Subject: Bare frame kit for a five-inch freestyle quadcopter

Hello,

We sell parts from a web catalogue to FPV pilots, flying clubs and small repair shops. We need a bare quadcopter frame kit, about 500 a year, for five-inch (127 mm) propellers and 235 mm between diagonal motors. Our customers fit their own motors, electronics and battery.

It must take these parts:
- Motors on four M3 screws, 16 mm between opposite holes. The bell is 28 mm across; motor and propeller weigh about 40 g and pull 15 N.
- An M3 board stack, 30.5 or 20 mm square and up to 18 mm high, and an M2 video transmitter, 20 or 25.5 mm square.
- A camera 20 mm wide, 19 tall and 12 deep without its lens, pivoted at mid-body on M2 side screws. It tilts by hand from level to 45 degrees.
- A battery and an action camera, 410 g together, on top under 20 mm straps. The finished craft weighs up to 800 g.

The frame with its hardware may weigh 140 g. Built up, it must fit a carton 260 by 200 by 40 mm inside. Propellers need at least 12 mm between their discs, and the four motor seats should lie level within 1 mm.

These craft crash, often on wet grass. A knock of 100 N at any motor, upward or sideways, must not break the frame. When an arm does break, the pilot should change it at the field with one hex key, touching no more than four frame screws and leaving the boards in place.

We are a two-person sheet-routing shop with a small lathe. We have no moulding tools, and one person packs and pre-assembles the kits.

Regards

---

**What a crash asks of an arm**

The motor sits 117.5 mm from the centre. Full throttle lifts it with 15 N, but the 100 N knock governs. An 800 g craft that lands on one arm with that force stops at about 13 g (100 / 0.8 / 9.81). The 410 g on top then presses with 100 × 0.41 / 0.8 = 51 N, against 31 N at full throttle.

**Fitting the X into the carton**

A square X spaces the motors 166 mm both ways. With tips that reach 26 mm past the motor axes it measures 204 mm each way, too long for the carton. I turn the arms to 52.9° from the fore-and-aft line. The frame is then about 175 by 230 mm. Front and rear propellers keep 141.8 − 127 = 14.8 mm between discs. The front pair stand 60 mm apart, where a square X gives 39 mm, so the camera sees less of them.

**Separate arms, clamped between two decks**

A one-piece X plate has fewer joints, but one broken arm scraps it and the whole craft comes apart. Separate arms held by the stack screws would disturb the boards. So each arm gets two M3 screws of its own, 8.7 and 32 mm from the centre. They pass from below through a bottom plate and the arm into nuts in a mid plate. All four arms bear upward on the same mid plate, which sets the level of the motor seats.

A 100 N upward knock has a lever of 117.5 − 32 = 85.5 mm about the outer screw. Over the 23.3 mm between screws that makes 367 N at the inner one and 467 N at the outer. On an M3 thread's 5.03 mm² the larger is 93 MPa. Tightening to 0.8 N m adds about 0.8 / (0.2 × 0.003) = 1,333 N, or 265 MPa. Together that is 358 MPa, against a yield of 940 MPa for class 10.9.

**Carbon for stiffness within 140 g**

The arms are 5.5 mm twill carbon-epoxy sheet with half the fibres lengthwise, about 600 MPa in bending. The shank is 11.2 mm wide. At the outer screw 11.5 mm remains beside the hole, so an upward knock gives 100 × 85.5 / (11.5 × 5.5² / 6) = 147 MPa, before the rise at the hole's edge. Full throttle lifts the motor 15 × 85.5³ / (3 × 55,000 × 155) = 0.37 mm.

Aluminium arms of the same shape would raise their mass from about 58 g to 101 g, and the frame to about 177 g.

The shop stocks phenolic laminate but no carbon, so the parts list books the sheet pieces in phenolic for trial fits. It has a fifth of the strength, about 120 MPa. Those pieces must not fly, and the stresses below are judged against carbon.

**Drawing an arm out past the stack**

The four roots end in square wedges that bear on each other round the centre screw. The 30.5 mm stack's screws come up through the arms, so each root needs an open notch. A notch along the arm's own axis would cut into the inner screw hole. Turned to 75° from the fore-and-aft line, it leaves 2.9 mm beside that hole. It is 6 mm wide and passes a 5.7 mm screw head.

The notch leaves 10.4 mm of root, measured across the arm. If the screws alone resist a 100 N side blow, the moment there is 367 N × 13.5 mm, and the stress 4,955 / (5.5 × 10.4² / 6) = 50 MPa, before the rise at the notch's edge. Upward, the same section carries about 95 MPa.

Beyond the notch a heel bears on a 2 mm web that stands across the frame, one ahead of the centre and one behind. The webs are 5.4 mm high, so they can't hold the clamp open. One arm outline, turned over, serves all four corners, and the customer needs only one spare.

A small key in a window of the bottom plate holds the roots against the mid plate while the bottom plate is off.

**A low camera bay and a level top**

A camera 19 mm tall and 12 mm deep stands 22 mm high at 45°, and its corners sweep 22.5 mm on the way there. I give the stack and the straps above it 22.5 mm, which would leave the camera no play. Even a 24 mm bay on the mid plate would make the frame 40.3 mm high, too much for the carton. Instead I split the lower deck. The bottom plate runs forward under the camera, and the mid plate runs back under the boards and transmitter. Standoffs of 30.5 mm in front and 22.5 mm behind carry one level top plate, and the frame is 38.8 mm high over its screw heads.

Two camera plates stand between the bottom and top plates with 20.5 mm between them. They have tabs instead of screws, and the top plate clamps them. The pivot is 11.5 mm behind the nose standoffs. The body's corner swings 11.0 mm forward at 45°, so it clears them by 0.5 mm.

The top plate is 2.5 mm thick on seven standoffs. At the worst strap slot 13.4 mm of width remains. A 51 N landing load at the centre gives 24.6 × 21 / (13.4 × 2.5² / 6) = 37 MPa there.

**Cutting 500 sets from sheet**

Moulded arms would need tools that the shop doesn't have. Routing suits flat plates and this volume. It asks for rounded inside corners, drilled reliefs in the corners of tab slots, and lead-ins that clear the 0.6 mm radius at the roots of the tabs. Sheet for tabbed pieces is picked to within 0.05 mm of its thickness, because a tab has only 0.06 mm of play across it. The standoffs are 5 mm aluminium 6061, turned, knurled, tapped and anodised against the wet.

**Bought hardware and wiring**

Thirteen stainless press nuts go into the mid plate, so nobody has to hold a nut under the boards. Eight M3 × 12 button screws clamp the arms. Their stack is 10.5 mm plus a 1 mm nut flange, so 0.5 mm shows above. One countersunk M3 × 12 holds the key, and fourteen titanium M3 × 8 screws hold the standoffs. All take a 2 mm hex key.

Motor leads lie along the arms. Carbon conducts, so the builder must sleeve them and keep the boards clear of the plates.

**Assembly and an arm change**

Nuts, short standoffs and webs go into the mid plate first. The bottom plate follows with its long standoffs. Each arm slides in and gets its two screws, then the key goes in, then the camera plates and the top plate. Threadlocker holds the screws against vibration.

To change an arm, the pilot removes its two screws, backs the key screw off one turn and draws the arm out.

**Check against the brief**

- Mass 140 g: not yet shown. The sum gives about 134 g with carbon at 1.55 g/cm³, so a carbon set must be weighed.
- Carton 260 by 200 by 40 mm: met, about 230 by 175 by 38.8 mm.
- Diagonal 235 mm and 12 mm between discs: met, 14.8 mm.
- Motor, stack and transmitter patterns: met, with 16 mm between opposite motor holes, 30.5 and 20 mm squares for the stack, and 20 and 25.5 mm squares for the transmitter.
- Stack 18 mm high: met, with 21.5 mm over the nut flanges under the bare top plate, and 21.5 − 3 = 18.5 mm where two 1.5 mm straps lie one on the other beneath that plate. Short standoffs of 20 mm would miss by 2 mm there.
- Camera: the body fits and tilts to 45°. The lens barrel is to be tried, since lengths differ.
- Straps and 410 g on top: met for straps up to 1.5 mm thick, since the 20.4 mm slots have round ends, and with 37 MPa in a hard landing.
- 100 N knock: arms and screws hold on these sums, in carbon only. The stress rise at the arm's holes and notch is still to be worked out, and the press nuts and the whole frame are to be tested.
- Motor seats within 1 mm: to be tested on a flat table.
- Arm change: met with a spare no thicker than the arms beside it: three screws touched, one hex key, boards in place. A thicker spare needs at least five screws, which misses the limit of four. Spares must have their roots skimmed to 5.4 mm, the height of the webs and of the thinnest arm in a kit. That costs a routing pass and raises the 147 MPa at the outer screw to 153, and the grip beside thicker arms has to be tested.
- 500 a year: suits routing and turning; shop hours not costed. Whether one person can pre-assemble ten kits a week must be worked out with them.

**Weak spots**

- The countersinks for the 20 mm stack leave 0.4 mm to the inner nut holes at the mid plate's underside. Pressing and pulling those nuts must be tried in carbon before release.
- Those stack screws must go in before the arms.
- A spare arm thicker than its neighbours won't slide in until their screws are eased too. This stays open until the spares are skimmed.
- The arm and key screws are blackened steel and can rust after wet landings. They must change to stainless, with the preload worked out again for its lower strength.

I haven't yet drawn the skimmed spare into the model below. Until it is drawn and its grip tested, it holds up the sale of spares and with it the arm change.

design.py (build123d, millimetres) builds the pieces and their assembly, and ends with product, the parts list, where each made piece names the folder of its shop programs. Its other words: bodies: what moves as one, the first standing still; joins: how the copies of a body hold; joints: a tree, each at 0 in the pose drawn; after: joints that move first; lifted: off the floor for this move; stops: copies that meet at the end of a range; order: each copy with the way it comes from, and how far; show: about six seconds of the product at work; comes_out: pulls right out; carries: the load of its use; yearly: how many are made in a year; spec: the ratings, loads, sizes and flows of such a product; tools: tool points with their payload.

FILE: design.py
"""Five-inch freestyle quadcopter frame: a bare carbon kit with a split deck, four clamped arms and seven standoffs.
X points forward, Y left and Z up. The key screw lies on the Z axis, and the frame stands on its lower screw heads."""
import math

from build123d import *


# Sheet
# Arms and plates are ordered and cut in carbon: 600 MPa in bending, E 55 GPa. 100 N on a motor pad puts 150 MPa into the
# shank; full throttle lifts a motor 0.4, and with its motor an arm rings at 160 Hz.
SHEET = "3K twill carbon-epoxy sheet"
# The shop's list has no carbon, so it books and tries these pieces as its nearest laminate. That has a fifth of the strength
# and a seventh of the stiffness of the carbon: pieces cut from it serve for a trial fit and must not fly
LAMINATE = "phenolic laminate"
PLATE_T = 2.5
ARM_T = 5.5
WEB_T = 2
CAMERA_T = 2.5

# Holes and fits
M3 = 3
M3_PITCH = 0.5
M3_CLEAR = 3.2
M2_CLEAR = 2.2
LEAD_IN = 0.3  # chamfer where a screw enters a deck, an arm or a standoff
TAB_GRIP = 0.01  # tight at each end of a tab that is pushed in by hand and stays standing
TAB_PLAY = 0.02  # at each end of a tab that a deck lifts off
SHEET_PLAY = 0.03  # at each face of a tab
SHEET_SORTED = 0.05  # sheet for tabbed pieces is picked to this, over or under its thickness
TAB_R = 0.6  # at the roots of a tab; its slot has a lead-in chamfer of this size, which clears it
RELIEF_D = 1  # drilled in the corners of slots, so that square edges seat
RELIEF_IN = 0.3  # its centre, from both walls
MOUTH_DEPTH = TAB_R + RELIEF_IN / 2  # of the taper that makes a slot's lead-in, which runs out inside the slot

# Screws and press nuts
HEAD_D, HEAD_H, HEAD_RIM, HEAD_FLAT_D = 5.7, 1.65, 0.4, 3.1  # ISO 7380 M3
SUNK_HEAD_D = 6.72  # ISO 10642 M3
SOCKET_AF, SOCKET_DEPTH, SOCKET_MOUTH_D = 2, 1.2, 2.5
TIP_CHAMFER = 0.35
ARM_SCREW_L = 12
KEY_SCREW_L = 12
STANDOFF_SCREW_L = 8
NUT_D, NUT_H, NUT_EDGE_R, NUT_CHAMFER = 5.6, 1, 0.6, 0.25
NUT_HOLE_D = 4.2  # square-edged, so that the whole flange bears; the lead-in is on the nut
NUT_SHANK_L = 2.2  # stays inside the thinnest sheet
NUT_SHANK_D = 4.3  # a straight knurl, 4.6 over the teeth, that cuts its way in; drawn plain

# Standoffs
STANDOFF_ALLOY = "aluminium 6061-T6"
STANDOFF_D = 5  # over the diamond knurl, which is pressed on the lathe and drawn plain
STANDOFF_CHAMFER = 0.2
SHORT_L = 22.5  # clears an 18 mm stack on its press nuts, under two straps that lie one on the other beneath the top plate
LONG_L = SHORT_L + PLATE_T + ARM_T
TAP_DRILL_D, DRILL_POINT = 2.5, 140
THREAD_DEPTH, DRILL_DEPTH = 7, 8.5

# Layers, by their undersides
BOTTOM_Z = HEAD_H
ARM_Z = BOTTOM_Z + PLATE_T
MID_Z = ARM_Z + ARM_T
DECK_Z = MID_Z + PLATE_T
TOP_Z = DECK_Z + SHORT_L

# Rotor axes and arm screws
WHEELBASE = 235
MOTOR_R = WHEELBASE / 2
ARM_ANGLE = 52.9  # from the fore-and-aft line: a compressed X
INNER_SCREW_R, OUTER_SCREW_R = 8.7, 32

MOTOR_PCD = 16  # "16 x 16" M3 mount of 22xx and 23xx motors: 16 between opposite holes
STACK = 30.5  # 30.5 x 30.5 M3 flight stack
SMALL_STACK = 20  # 20 x 20 M3 flight stack
VTX_X, VTX_SQUARES = -46.3, (20, 25.5)  # 20 x 20 and 25.5 x 25.5 M2 video transmitters
CAMERA_BAY = 20.5  # micro camera up to 20 wide, on M2 pivot screws; a narrower one takes washers
ACCESS_D = 6.2  # passes the head of a stack screw
SMALL_STACK_SINK_D = 6.3  # under the mid plate: a small stack's ISO 7046 M3 heads lie flush, and the arms slide over them

# Standoff places
NOSE_POST, FRONT_POST, REAR_POST, TAIL_POST = (71, 12), (27.3, 16.8), (-25.5, 15.7), (-68, 0)

# Arm; outlines are corners (x, y, radius)
SHANK_W, ROOT_W = 11.2, 15
FLARE = [(37.8, SHANK_W / 2, 25), (31.5, ROOT_W / 2, 3)]
PAD = [(30.3, 0, 2), (11.7, 6.3, 7), (7.7, 11.8, 5), (0, 8.9, 6), (-7.3, 11.7, 5), (-13.1, SHANK_W / 2, 8)]  # from the motor axis
SHAFT_RELIEF_D = 7.5
GUARD_SLOT_X, GUARD_SLOT_L, GUARD_SLOT_W = 11.1, 6.4, 3

# Arm root: line to line with both neighbours and the web; the play of the screw holes takes up the router's error
ROOT_CUT = 2.7  # the point of the root is cut off for the key screw
ROOT_LEAD_IN = 0.5  # on both faces of the point, which enters between the decks
DRAW_ANGLE = 75  # from the fore-and-aft line: the way that the arm draws out, and its notch lies
NOTCH_W, NOTCH_R = 6, 2.9  # passes the ISO 4762 or ISO 7380 head of a main stack's screw
HEEL_W = 3.6  # passes the screw head of a rear standoff as the arm draws out
HEEL_TIP_R, HEEL_R, HEEL_BLEND_R = 0.4, 1, 3

# Key
KEY_L, KEY_W, KEY_END_R = 19.2, 5.7, 2.6
KEY_SWELL = [(4, KEY_W / 2, 6), (0, 4.5, 4.5)]
KEY_GAP = 0.45

# Webs
WEB_L = 18  # a strut between the heels of a left and a right arm
WEB_H = ARM_T - 0.1  # as the thinnest arm, so that it can't hold the clamp open
WEB_X = 17.4
WEB_LOWER_TAB, WEB_UPPER_TAB = 5, 3.5

# Camera plates, along X and up from the floor of the bay
CAMERA_Y = (CAMERA_BAY + CAMERA_T) / 2
CAMERA_H = LONG_L + 0.05  # the top plate's screws draw it down on the shoulders, and so clamp both plates
CAMERA_FOOT = (52.3, 59.3)
FOOT_TAB, REAR_TAB, FRONT_TAB = (53.7, 58), (31.8, 37.3), (57.1, 61.3)
VEE_ROOT = (53.6, 8.8, 1.6)
VEE_MOUTH = (39.2, 55.2)  # open under the top plate
PIVOT = (57, 12.9)

# Decks: the left half of each outline
NOSE_X, NOSE_W, NOSE_R = 76, 34.4, 5
TAIL = [(-65.7, 16.5, 4), (-75.2, 0, 5)]
CLAMP_END = [(19.7, 0, 60), (22.2, 16.8, 25), (29.6, 35.9, 5.7)]  # the short, hollow end of both lower plates, and its lobe
CLAMP_WAIST = (0, 23.7, 22)
CLAMP_LOBE = (24.5, 33.8, 5.5)  # where the long end of a lower plate leaves the clamp
BOTTOM_NECK = [(35.5, NOSE_W / 2, 12), (26.4, 22.9, 2)]
MID_NECK = [(-26.6, 23, 4), (-32, 18.7, 10)]
FORK_X, FORK_W, FORK_R, PRONG_R = 60.3, 13.8, 2.5, 4
TOP_SIDE = [(33, NOSE_W / 2, 5), (27.6, 23.4, 5), (19.3, 17.3, 9), (-18.3, 16.2, 8), (-25.6, 21.9, 5), (-30.5, 19.2, 6)]

# Openings, on the left side
STRAP_SLOT_XS, STRAP_SLOT_L, STRAP_SLOT_W = (-42.7, -36.5, 6.3, 12.5), 20.4, 3
TOP_WINDOW = [(-22, 1.9, 1), (-11.8, 1.9, 3), (0.2, 9.8, 1.3), (-1.1, 12.7, 1.3)]
BOTTOM_WINDOW = [(32, 11.5, 2), (38.5, 2.6, 2.5), (55.6, 2.6, 1.2)]
MID_WINDOWS = ([(-60, 1.8, 1.4), (-46.3, 1.8, 3), (-39.2, 12.2, 1.5)], [(-46.5, 1.8, 1.4), (-27.8, 1.8, 3), (-22.2, 9.8, 1.8)])

SIN, COS = math.sin(math.radians(ARM_ANGLE)), math.cos(math.radians(ARM_ANGLE))
DRAW_SIN, DRAW_COS = math.sin(math.radians(DRAW_ANGLE)), math.cos(math.radians(DRAW_ANGLE))


def both_sides(x, y):
    return [(x, y), (x, -y)]


def four_corners(x, y):
    return [(x, y), (x, -y), (-x, -y), (-x, y)]


def other_side(corners):
    return [(x, -y, r) for x, y, r in reversed(corners)]


def other_end(corners):
    return [(-x, y, r) for x, y, r in reversed(corners)]


def whole(half):
    """A left half, front to back, and its right half."""
    return half + other_side([corner for corner in half if corner[1]])


def on_arm(x, y):
    """A place in the frame, along and across the front left arm."""
    return x * COS + y * SIN, y * COS - x * SIN


def by_notch(along, across):
    """A place in the frame, from the front left stack screw: along the way that the arm draws out, and across it toward the heel."""
    return STACK / 2 + along * DRAW_COS + across * DRAW_SIN, STACK / 2 + along * DRAW_SIN - across * DRAW_COS


def notch_line(across, y):
    """Where a line beside the notch's middle reaches y."""
    return by_notch((y - by_notch(0, across)[1]) / DRAW_SIN, across)


def tab_slot(tab, y, play):
    """Centre, length and width of the slot for a camera plate's tab."""
    return sum(tab) / 2, y, tab[1] - tab[0] + 2 * play, CAMERA_T + 2 * SHEET_PLAY


def slot_reliefs(slots):
    return [(x + dx, y + dy) for x, y, length, width in slots for dx, dy in four_corners(length / 2 - RELIEF_IN, width / 2 - RELIEF_IN)]


def outline(corners):
    with BuildSketch() as shape:
        with BuildLine():
            FilletPolyline([(x, y) for x, y, _ in corners], radius=[r for _, _, r in corners], close=True)
        make_face()
    return shape.sketch


LONG_POSTS = both_sides(*NOSE_POST) + both_sides(*FRONT_POST)
SHORT_POSTS = both_sides(*REAR_POST) + [TAIL_POST]
ARM_SCREWS = [place for r in (INNER_SCREW_R, OUTER_SCREW_R) for place in four_corners(r * COS, r * SIN)]
STACK_SCREWS = four_corners(STACK / 2, STACK / 2)
PRESS_NUTS = ARM_SCREWS + STACK_SCREWS + [(0, 0)]
SMALL_STACK_HOLES = four_corners(SMALL_STACK / 2, SMALL_STACK / 2)
VTX_HOLES = [(VTX_X + x, y) for side in VTX_SQUARES for x, y in four_corners(side / 2, side / 2)]
MOTOR_HOLES = [(MOTOR_R + x, y) for x, y in four_corners(MOTOR_PCD / math.sqrt(8), MOTOR_PCD / math.sqrt(8))]
ROOT_HOLES = [(INNER_SCREW_R, 0), (OUTER_SCREW_R, 0)]

TOP_SLOTS = [tab_slot(tab, y, TAB_PLAY) for tab in (REAR_TAB, FRONT_TAB) for y in (CAMERA_Y, -CAMERA_Y)]
CAMERA_FOOT_SLOTS = [tab_slot(FOOT_TAB, y, -TAB_GRIP) for y in (CAMERA_Y, -CAMERA_Y)]
BOTTOM_SLOTS = CAMERA_FOOT_SLOTS + [(x, 0, WEB_T + 2 * SHEET_PLAY, WEB_LOWER_TAB + 2 * TAB_PLAY) for x in (WEB_X, -WEB_X)]
MID_SLOTS = [(x, y, WEB_T + 2 * SHEET_PLAY, WEB_UPPER_TAB - 2 * TAB_GRIP) for x, y in four_corners(WEB_X, (WEB_L - WEB_UPPER_TAB) / 2)]

BOTTOM_OUTLINE = whole([(NOSE_X, NOSE_W / 2, NOSE_R), *BOTTOM_NECK, CLAMP_LOBE, CLAMP_WAIST, *other_end(CLAMP_END)])
MID_OUTLINE = whole([*CLAMP_END, CLAMP_WAIST, *other_end([CLAMP_LOBE]), *MID_NECK, *TAIL])
TOP_OUTLINE = whole([(FORK_X, FORK_W / 2, FORK_R), (NOSE_X, FORK_W / 2, PRONG_R), (NOSE_X, NOSE_W / 2, NOSE_R), *TOP_SIDE, *TAIL])
KEY_QUARTER = [(KEY_L / 2, KEY_W / 2, KEY_END_R), *KEY_SWELL]
KEY_OUTLINE = whole(KEY_QUARTER + other_end(KEY_QUARTER[:-1]))

WEB_TAB_IN, WEB_TOP = WEB_L / 2 - WEB_UPPER_TAB, ARM_T + PLATE_T
WEB_HALF = [(WEB_LOWER_TAB / 2, -PLATE_T, 0), (WEB_LOWER_TAB / 2, 0, TAB_R), (WEB_L / 2, 0, 0), (WEB_L / 2, WEB_TOP, 0), (WEB_TAB_IN, WEB_TOP, 0), (WEB_TAB_IN, WEB_H, TAB_R)]
WEB_OUTLINE = WEB_HALF + other_end(WEB_HALF)

CAMERA_TOP = LONG_L + PLATE_T
CAMERA_OUTLINE = [
    (CAMERA_FOOT[0], 0, 0), (FOOT_TAB[0], 0, TAB_R), (FOOT_TAB[0], -PLATE_T, 0), (FOOT_TAB[1], -PLATE_T, 0), (FOOT_TAB[1], 0, TAB_R), (CAMERA_FOOT[1], 0, 0),
    (FRONT_TAB[1], CAMERA_H, 0), (FRONT_TAB[1], CAMERA_TOP, 0), (FRONT_TAB[0], CAMERA_TOP, 0), (FRONT_TAB[0], CAMERA_H, TAB_R),
    (VEE_MOUTH[1], CAMERA_H, 0), VEE_ROOT, (VEE_MOUTH[0], CAMERA_H, 0),
    (REAR_TAB[1], CAMERA_H, TAB_R), (REAR_TAB[1], CAMERA_TOP, 0), (REAR_TAB[0], CAMERA_TOP, 0), (REAR_TAB[0], CAMERA_H, 0)]

# The root ends in a square wedge that bears on both neighbours, and its heel bears on the end of the web: between them they
# share a side blow with the screws. The notch between wedge and heel lets the arm draw out past a main stack's screw
FLARE_SLOPE = (FLARE[1][1] - FLARE[0][1]) / (FLARE[0][0] - FLARE[1][0])
WEDGE_Y = (FLARE[1][1] + FLARE_SLOPE * FLARE[1][0]) / (COS + FLARE_SLOPE * SIN)
WEDGE = [on_arm(*place) for place in ((0, WEDGE_Y), (0, ROOT_CUT), (ROOT_CUT, 0), notch_line(-NOTCH_W / 2, 0))]
HEEL_BACK = NOTCH_W / 2 + HEEL_W
HEEL_ALONG = (-ROOT_W / 2 - on_arm(*by_notch(0, HEEL_BACK))[1]) / math.sin(math.radians(DRAW_ANGLE - ARM_ANGLE))  # where the heel's back meets the inner flank
NOTCH_AND_HEEL = [(*on_arm(*place), r) for place, r in (
    (by_notch(NOTCH_W / 2, -NOTCH_W / 2), NOTCH_R), (by_notch(NOTCH_W / 2, NOTCH_W / 2), NOTCH_R), (notch_line(NOTCH_W / 2, WEB_L / 2), HEEL_TIP_R),
    (notch_line(HEEL_BACK, WEB_L / 2), HEEL_R), (by_notch(HEEL_ALONG, HEEL_BACK), HEEL_BLEND_R))]
ARM_SIDE = [(MOTOR_R + x, y, r) for x, y, r in PAD] + FLARE
ARM_OUTLINE = ARM_SIDE[:-1] + [(x, y, 0) for x, y in WEDGE] + NOTCH_AND_HEEL + other_side(ARM_SIDE[1:])


def make_arm():
    """One outline for all four: the front right and the rear left arm are turned over."""
    with BuildPart() as arm:
        extrude(outline(ARM_OUTLINE), amount=ARM_T, dir=(0, 0, 1))
        middles = [(Vector(*a, z) + Vector(*b, z)) / 2 for a, b in zip(WEDGE, WEDGE[1:]) for z in (0, ARM_T)]
        chamfer([arm.edges().sort_by_distance(middle)[0] for middle in middles], ROOT_LEAD_IN)
        with Locations(*ROOT_HOLES):
            Hole(M3_CLEAR / 2)
        chamfer(arm.edges(Select.LAST).filter_by(GeomType.CIRCLE), LEAD_IN)
        with Locations(*MOTOR_HOLES):
            Hole(M3_CLEAR / 2)
        with Locations((MOTOR_R, 0)):
            Hole(SHAFT_RELIEF_D / 2)
        with BuildSketch():
            with Locations((MOTOR_R + GUARD_SLOT_X, 0)):
                SlotOverall(GUARD_SLOT_L, GUARD_SLOT_W)
        extrude(amount=ARM_T, mode=Mode.SUBTRACT)
    return arm.part


def tab_slots(slots):
    with BuildSketch() as cut:
        for x, y, length, width in slots:
            with Locations((x, y)):
                Rectangle(length, width)
        with Locations(*slot_reliefs(slots)):
            Circle(RELIEF_D / 2)
    return cut.sketch


def slot_mouths(slots, z):
    """The rims of the slots' lead-in chamfers, on the face that the tabs enter."""
    with BuildSketch(Plane.XY.offset(z)) as rims:
        for x, y, length, width in slots:
            with Locations((x, y)):
                RectangleRounded(length + 2 * TAB_R, width + 2 * TAB_R, TAB_R + RELIEF_IN)
    return rims.sketch


def window_pair(corners):
    with BuildSketch() as cut:
        add(outline(corners))
        add(outline(other_side(corners)))
    return cut.sketch


def make_top_plate():
    with BuildPart() as plate:
        extrude(outline(TOP_OUTLINE), amount=PLATE_T, dir=(0, 0, 1))
        with BuildSketch():
            with Locations(*[(x, 0) for x in STRAP_SLOT_XS]):
                SlotOverall(STRAP_SLOT_L, STRAP_SLOT_W, rotation=90)
            add(window_pair(TOP_WINDOW))
            add(tab_slots(TOP_SLOTS))
        extrude(amount=PLATE_T, mode=Mode.SUBTRACT)
        extrude(slot_mouths(TOP_SLOTS, 0), amount=MOUTH_DEPTH, taper=45, mode=Mode.SUBTRACT)
        with Locations(*[(x, y, PLATE_T) for x, y in LONG_POSTS + SHORT_POSTS]):
            CounterSinkHole(M3_CLEAR / 2, M3_CLEAR / 2 + LEAD_IN, counter_sink_angle=90)
    return plate.part


def make_mid_plate():
    """Drawn underside up, as the screws enter it."""
    with BuildPart() as plate:
        extrude(outline(MID_OUTLINE), amount=PLATE_T, dir=(0, 0, 1))
        with BuildSketch():
            for window in MID_WINDOWS:
                add(window_pair(window))
            add(tab_slots(MID_SLOTS))
        extrude(amount=PLATE_T, mode=Mode.SUBTRACT)
        extrude(slot_mouths(MID_SLOTS, PLATE_T), amount=-MOUTH_DEPTH, taper=45, mode=Mode.SUBTRACT)
        with Locations(*PRESS_NUTS):
            Hole(NUT_HOLE_D / 2)
        with Locations(*[(x, y, PLATE_T) for x, y in SHORT_POSTS]):
            CounterSinkHole(M3_CLEAR / 2, M3_CLEAR / 2 + LEAD_IN, counter_sink_angle=90)
        with Locations(*[(x, y, PLATE_T) for x, y in SMALL_STACK_HOLES]):
            CounterSinkHole(M3_CLEAR / 2, SMALL_STACK_SINK_D / 2, counter_sink_angle=90)
        with Locations(*VTX_HOLES):
            Hole(M2_CLEAR / 2)
    return plate.part


def make_bottom_plate():
    """Drawn underside up, as the screws enter it."""
    with BuildPart() as plate:
        extrude(outline(BOTTOM_OUTLINE), amount=PLATE_T, dir=(0, 0, 1))
        with BuildSketch():
            add(outline(KEY_OUTLINE))
            offset(amount=KEY_GAP)
            add(window_pair(BOTTOM_WINDOW))
            add(tab_slots(BOTTOM_SLOTS))
        extrude(amount=PLATE_T, mode=Mode.SUBTRACT)
        extrude(slot_mouths(BOTTOM_SLOTS, 0), amount=MOUTH_DEPTH, taper=45, mode=Mode.SUBTRACT)
        with Locations(*STACK_SCREWS):
            Hole(ACCESS_D / 2)
        with Locations(*[(x, y, PLATE_T) for x, y in ARM_SCREWS + LONG_POSTS]):
            CounterSinkHole(M3_CLEAR / 2, M3_CLEAR / 2 + LEAD_IN, counter_sink_angle=90)
    return plate.part


def make_key():
    """Holds the four roots against the mid plate while the bottom plate is off. Drawn underside up."""
    with BuildPart() as key:
        extrude(outline(KEY_OUTLINE), amount=PLATE_T, dir=(0, 0, 1))
        with Locations((0, 0, PLATE_T)):
            CounterSinkHole(M3_CLEAR / 2, SUNK_HEAD_D / 2, counter_sink_angle=90)
    return key.part


def make_web():
    """Stands across the frame between two heels: two tabs are pushed into the mid plate, and one locates the bottom plate."""
    with BuildPart() as web:
        extrude(outline(WEB_OUTLINE), amount=WEB_T, dir=(0, 0, 1))
    return web.part


def make_camera_plate():
    """A vee on one foot, which is pushed into the bottom plate: both legs tab into the top plate, and the front leg carries the camera's pivot."""
    with BuildPart() as plate:
        extrude(outline(CAMERA_OUTLINE), amount=CAMERA_T, dir=(0, 0, 1))
        with Locations(PIVOT):
            Hole(M2_CLEAR / 2)
    return plate.part


def standoff(length):
    """Knurled from end to end, with a blind M3 thread in each end."""
    point = TAP_DRILL_D / 2 / math.tan(math.radians(DRILL_POINT / 2))
    end = [(0, DRILL_DEPTH + point), (TAP_DRILL_D / 2, DRILL_DEPTH), (TAP_DRILL_D / 2, THREAD_DEPTH), (M3 / 2, THREAD_DEPTH), (M3 / 2, LEAD_IN),
           (M3 / 2 + LEAD_IN, 0), (STANDOFF_D / 2 - STANDOFF_CHAMFER, 0), (STANDOFF_D / 2, STANDOFF_CHAMFER)]
    with BuildPart() as post:
        with BuildSketch(Plane.XZ):
            Polygon(*end, *[(r, length - z) for r, z in reversed(end)], align=None)
        revolve(axis=Axis.Z)
    return post.part


def make_long_standoff():
    return standoff(LONG_L)


def make_short_standoff():
    return standoff(SHORT_L)


def button_screw(length):
    with BuildPart() as screw:
        with BuildSketch(Plane.XZ):
            with BuildLine():
                Polyline((HEAD_FLAT_D / 2, HEAD_H), (0, HEAD_H), (0, -length), (M3 / 2 - TIP_CHAMFER, -length), (M3 / 2, TIP_CHAMFER - length),
                         (M3 / 2, 0), (HEAD_D / 2, 0), (HEAD_D / 2, HEAD_RIM))
                RadiusArc((HEAD_FLAT_D / 2, HEAD_H), (HEAD_D / 2, HEAD_RIM), HEAD_D / 2)
            make_face()
        revolve(axis=Axis.Z)
        with BuildSketch(Plane.XY.offset(HEAD_H)):
            RegularPolygon(SOCKET_AF / 2, 6, major_radius=False)
        extrude(amount=-SOCKET_DEPTH, mode=Mode.SUBTRACT)
        with BuildSketch(Plane.XY.offset(HEAD_H)):
            Circle(SOCKET_MOUTH_D / 2)
        extrude(amount=-LEAD_IN, taper=45, mode=Mode.SUBTRACT)
    return screw.part


def make_arm_screw():
    return button_screw(ARM_SCREW_L)


def make_standoff_screw():
    return button_screw(STANDOFF_SCREW_L)


def make_key_screw():
    with BuildPart() as screw:
        with BuildSketch(Plane.XZ):
            Polygon((0, 0), (0, -KEY_SCREW_L), (M3 / 2 - TIP_CHAMFER, -KEY_SCREW_L), (M3 / 2, TIP_CHAMFER - KEY_SCREW_L),
                    (M3 / 2, (M3 - SUNK_HEAD_D) / 2), (SUNK_HEAD_D / 2, 0), align=None)
        revolve(axis=Axis.Z)
        with BuildSketch():
            RegularPolygon(SOCKET_AF / 2, 6, major_radius=False)
        extrude(amount=-SOCKET_DEPTH, mode=Mode.SUBTRACT)
    return screw.part


def make_press_nut():
    with BuildPart() as nut:
        with BuildSketch(Plane.XZ) as section:
            Polygon((M3 / 2, -NUT_SHANK_L), (NUT_SHANK_D / 2 - LEAD_IN, -NUT_SHANK_L), (NUT_SHANK_D / 2, LEAD_IN - NUT_SHANK_L), (NUT_SHANK_D / 2, 0),
                    (NUT_D / 2, 0), (NUT_D / 2, NUT_H), (M3 / 2 + NUT_CHAMFER, NUT_H), (M3 / 2, NUT_H - NUT_CHAMFER), align=None)
            fillet(section.vertices().group_by(Axis.X)[-1].sort_by(Axis.Y)[-1], NUT_EDGE_R)
        revolve(axis=Axis.Z)
    return nut.part


if __name__ == "__main__":
    top_plate, mid_plate, bottom_plate = make_top_plate(), make_mid_plate(), make_bottom_plate()
    arm, key, web, camera_plate = make_arm(), make_key(), make_web(), make_camera_plate()
    long_standoff, short_standoff = make_long_standoff(), make_short_standoff()
    arm_screw, key_screw, standoff_screw, press_nut = make_arm_screw(), make_key_screw(), make_standoff_screw(), make_press_nut()
    OVER = (180, 0, 0)
    assembly = Compound(children=[
        Location((0, 0, DECK_Z), OVER) * mid_plate,  # Mid plate-1
        Location((0, 0, ARM_Z), OVER) * bottom_plate,  # Bottom plate-1
        Location((0, 0, TOP_Z)) * top_plate,  # Top plate-1
        Location((0, 0, ARM_Z), (0, 0, ARM_ANGLE)) * arm,  # Arm-1
        Location((0, 0, MID_Z), (180, 0, ARM_ANGLE)) * arm,  # Arm-2
        Location((0, 0, ARM_Z), (0, 0, ARM_ANGLE + 180)) * arm,  # Arm-3
        Location((0, 0, MID_Z), (180, 0, ARM_ANGLE + 180)) * arm,  # Arm-4
        Location((0, 0, ARM_Z), OVER) * key,  # Key-1
        *[Location((x - WEB_T / 2, 0, ARM_Z), (90, 90, 0)) * web for x in (WEB_X, -WEB_X)],  # Web
        *[Location((0, y + CAMERA_T / 2, ARM_Z), (90, 0, 0)) * camera_plate for y in (CAMERA_Y, -CAMERA_Y)],  # Camera plate
        *[Location((x, y, ARM_Z)) * long_standoff for x, y in LONG_POSTS],  # Long standoff
        *[Location((x, y, DECK_Z)) * short_standoff for x, y in SHORT_POSTS],  # Short standoff
        *[Location((x, y, DECK_Z)) * press_nut for x, y in PRESS_NUTS],  # Press nut
        *[Location((x, y, BOTTOM_Z), OVER) * arm_screw for x, y in ARM_SCREWS],  # Arm screw
        Location((0, 0, BOTTOM_Z), OVER) * key_screw,  # Key screw-1
        *[Location((x, y, MID_Z), OVER) * standoff_screw for x, y in SHORT_POSTS],  # Standoff screw
        *[Location((x, y, BOTTOM_Z), OVER) * standoff_screw for x, y in LONG_POSTS],  # Standoff screw
        *[Location((x, y, TOP_Z + PLATE_T)) * standoff_screw for x, y in LONG_POSTS + SHORT_POSTS],  # Standoff screw
    ])


def copies(name, first, last):
    return [f"{name}-{n}" for n in range(first, last + 1)]


CARBON = {"material": LAMINATE, "finish": "#2c2c2e plastic"}
BLUE = {"material": STANDOFF_ALLOY, "finish": "#0a3cdc anodised aluminium"}
ABOVE, BELOW = [0, 0, 1], [0, 0, -1]
UNSCREWED = 360 * (ARM_SCREW_L + 1) / M3_PITCH
RELEASED = {"inner screw": UNSCREWED, "outer screw": UNSCREWED, "key screw": 360}
ARM_CLEAR = 80
MASS_G = 125
TOP_LOAD_KG = 0.41  # a 6S battery and an action camera
FLYING_KG = 0.8  # the heaviest finished craft of this class
THRUST = 15  # newtons, one motor of this class at full throttle
KNOCK = 100  # newtons on a motor pad, upward or across: a hand's push, or a landing of 13 g on one arm
MOTOR_PADS = [[x, y, MID_Z] for x, y in four_corners(MOTOR_R * COS, MOTOR_R * SIN)]
DRAW_WAYS = [[x, y, 0] for x, y in four_corners(DRAW_COS, DRAW_SIN)]

product = {
    "name": "Five-inch freestyle quadcopter frame, 235 mm",
    "yearly": 500,
    "pieces": {
        "Top plate": {"folder": "top_plate", **CARBON},
        "Mid plate": {"folder": "mid_plate", **CARBON},
        "Bottom plate": {"folder": "bottom_plate", **CARBON},
        "Arm": {"folder": "arm", **CARBON},
        "Key": {"folder": "key", **CARBON},
        "Web": {"folder": "web", **CARBON},
        "Camera plate": {"folder": "camera_plate", **CARBON},
        "Long standoff": {"folder": "long_standoff", **BLUE},
        "Short standoff": {"folder": "short_standoff", **BLUE},
        "Arm screw": {"bought": f"ISO7380 M3x{ARM_SCREW_L}", "finish": "blackened steel"},  # class 10.9
        "Key screw": {"bought": f"ISO10642 M3x{KEY_SCREW_L}", "finish": "blackened steel"},  # class 10.9
        "Standoff screw": {"bought": f"ISO7380 M3x{STANDOFF_SCREW_L}", "material": "titanium grade 2", "finish": "titanium", "grams": 0.37},
        "Press nut": {"bought": "M3 press nut for laminate, knurled shank 4.6, for a 4.2 hole", "material": "stainless steel 303", "finish": "polished stainless steel", "grams": 0.26,
                      "threads": [{"male": False, "d": M3, "pitch": M3_PITCH, "from": [0, 0, NUT_H], "to": [0, 0, -NUT_SHANK_L]}]},
    },
    "joins": [[nut, "Mid plate-1", "press"] for nut in copies("Press nut", 1, 13)],
    # The kit is sold without motors, boards or cables, so it has no drives. What moves is the field repair: an arm's two
    # screws come out, the key's screw is backed off a turn, and the arm draws out from between the plates, with either stack in place.
    # The plates are a clamp and leave it no play: a spare that is thicker than its neighbours needs their screws eased too.
    "bodies": {"frame": ["Mid plate-1"], "arm": ["Arm-2"], "inner screw": ["Arm screw-2"], "outer screw": ["Arm screw-6"], "key screw": ["Key screw-1"]},
    "joints": [
        *[{"name": name, "type": "screw", "on": "frame", "moves": name, "at": [r * COS, -r * SIN, BOTTOM_Z], "axis": BELOW, "pitch": M3_PITCH,
           "range": [0, UNSCREWED], "comes_out": True, "lifted": True} for name, r in (("inner screw", INNER_SCREW_R), ("outer screw", OUTER_SCREW_R), ("key screw", 0))],
        {"name": "arm change", "type": "slide", "on": "frame", "moves": "arm", "at": [STACK / 2, -STACK / 2, ARM_Z + ARM_T / 2], "axis": DRAW_WAYS[1],
         "range": [0, ARM_CLEAR], "comes_out": True, "lifted": True, "after": RELEASED},
    ],
    "stops": [{"joint": "arm change", "at": 0, "between": ["Arm-2", "Web-1"]}],
    "show": [
        {"move": RELEASED, "seconds": 1.5},
        {"move": {"arm change": ARM_CLEAR}, "seconds": 1.5},
        {"move": {"arm change": 0}, "seconds": 1.5},
        {"move": dict.fromkeys(RELEASED, 0), "seconds": 1.5},
    ],
    # The webs are pushed into the mid plate and locate the nose deck; the frame then lies upside down, level on its seven standoffs.
    # One gripper slides each arm in against the web and its neighbours, and holds it while its two screws are started. The eight
    # are tightened crosswise to 0.8 N m; then the key goes into its window, which keeps it from turning. Other screws take 0.5 N m.
    # All go in with medium threadlocker, which lets them out again and so is no join
    "order": [
        {"put": ["Mid plate-1"]},
        {"put": copies("Press nut", 1, 13), "from": ABOVE, "travel": 10},
        {"put": copies("Short standoff", 1, 3), "from": ABOVE, "travel": 10},
        {"put": copies("Standoff screw", 1, 3), "from": BELOW, "travel": 15},
        {"put": copies("Web", 1, 2), "from": BELOW, "travel": 15},
        {"group": "nose deck", "steps": [
            {"put": ["Bottom plate-1"]},
            {"put": copies("Long standoff", 1, 4), "from": ABOVE, "travel": 10},
            {"put": copies("Standoff screw", 4, 7), "from": BELOW, "travel": 15}]},
        {"put": ["@nose deck"], "from": BELOW, "travel": 40},
        *[step for n, way in enumerate(DRAW_WAYS, 1) for step in (
            {"put": [f"Arm-{n}"], "from": way, "travel": ARM_CLEAR},
            {"put": [f"Arm screw-{n}", f"Arm screw-{n + 4}"], "from": BELOW, "travel": 20})],
        {"put": ["Key-1"], "from": BELOW, "travel": 10},
        {"put": ["Key screw-1"], "from": BELOW, "travel": 15},
        {"put": copies("Camera plate", 1, 2), "from": ABOVE, "travel": 35},
        {"put": ["Top plate-1"], "from": ABOVE, "travel": 15},
        {"put": copies("Standoff screw", 8, 14), "from": ABOVE, "travel": 15},
    ],
    "tools": [{"on": "Top plate-1", "at": [0, 0, TOP_Z + PLATE_T], "payload_kg": TOP_LOAD_KG}],
    "carries": [{"on": ["Top plate-1"], "newtons": 4 * THRUST * TOP_LOAD_KG / FLYING_KG}],  # at full throttle
    "spec": {
        "grams": MASS_G,
        "size": [173, 229, TOP_Z + PLATE_T + HEAD_H],
        "mates": [["Mid plate-1", f"holes {side:g}"] for side in (STACK, SMALL_STACK, VTX_SQUARES[1])] + [[name, f"PCD {MOTOR_PCD}"] for name in copies("Arm", 1, 4)],
        "loads": [
            *[{"on": name, "newtons": THRUST, "way": ABOVE, "at": pad} for name, pad in zip(copies("Arm", 1, 4), MOTOR_PADS)],
            {"on": "Arm-1", "newtons": KNOCK, "way": ABOVE, "at": MOTOR_PADS[0]},
            {"on": "Arm-2", "newtons": KNOCK, "way": [-SIN, -COS, 0], "at": MOTOR_PADS[1]},
            {"on": "Top plate-1", "newtons": KNOCK * TOP_LOAD_KG / FLYING_KG, "way": BELOW, "at": [0, 0, TOP_Z + PLATE_T]},  # the battery in that landing
        ],
    },
}
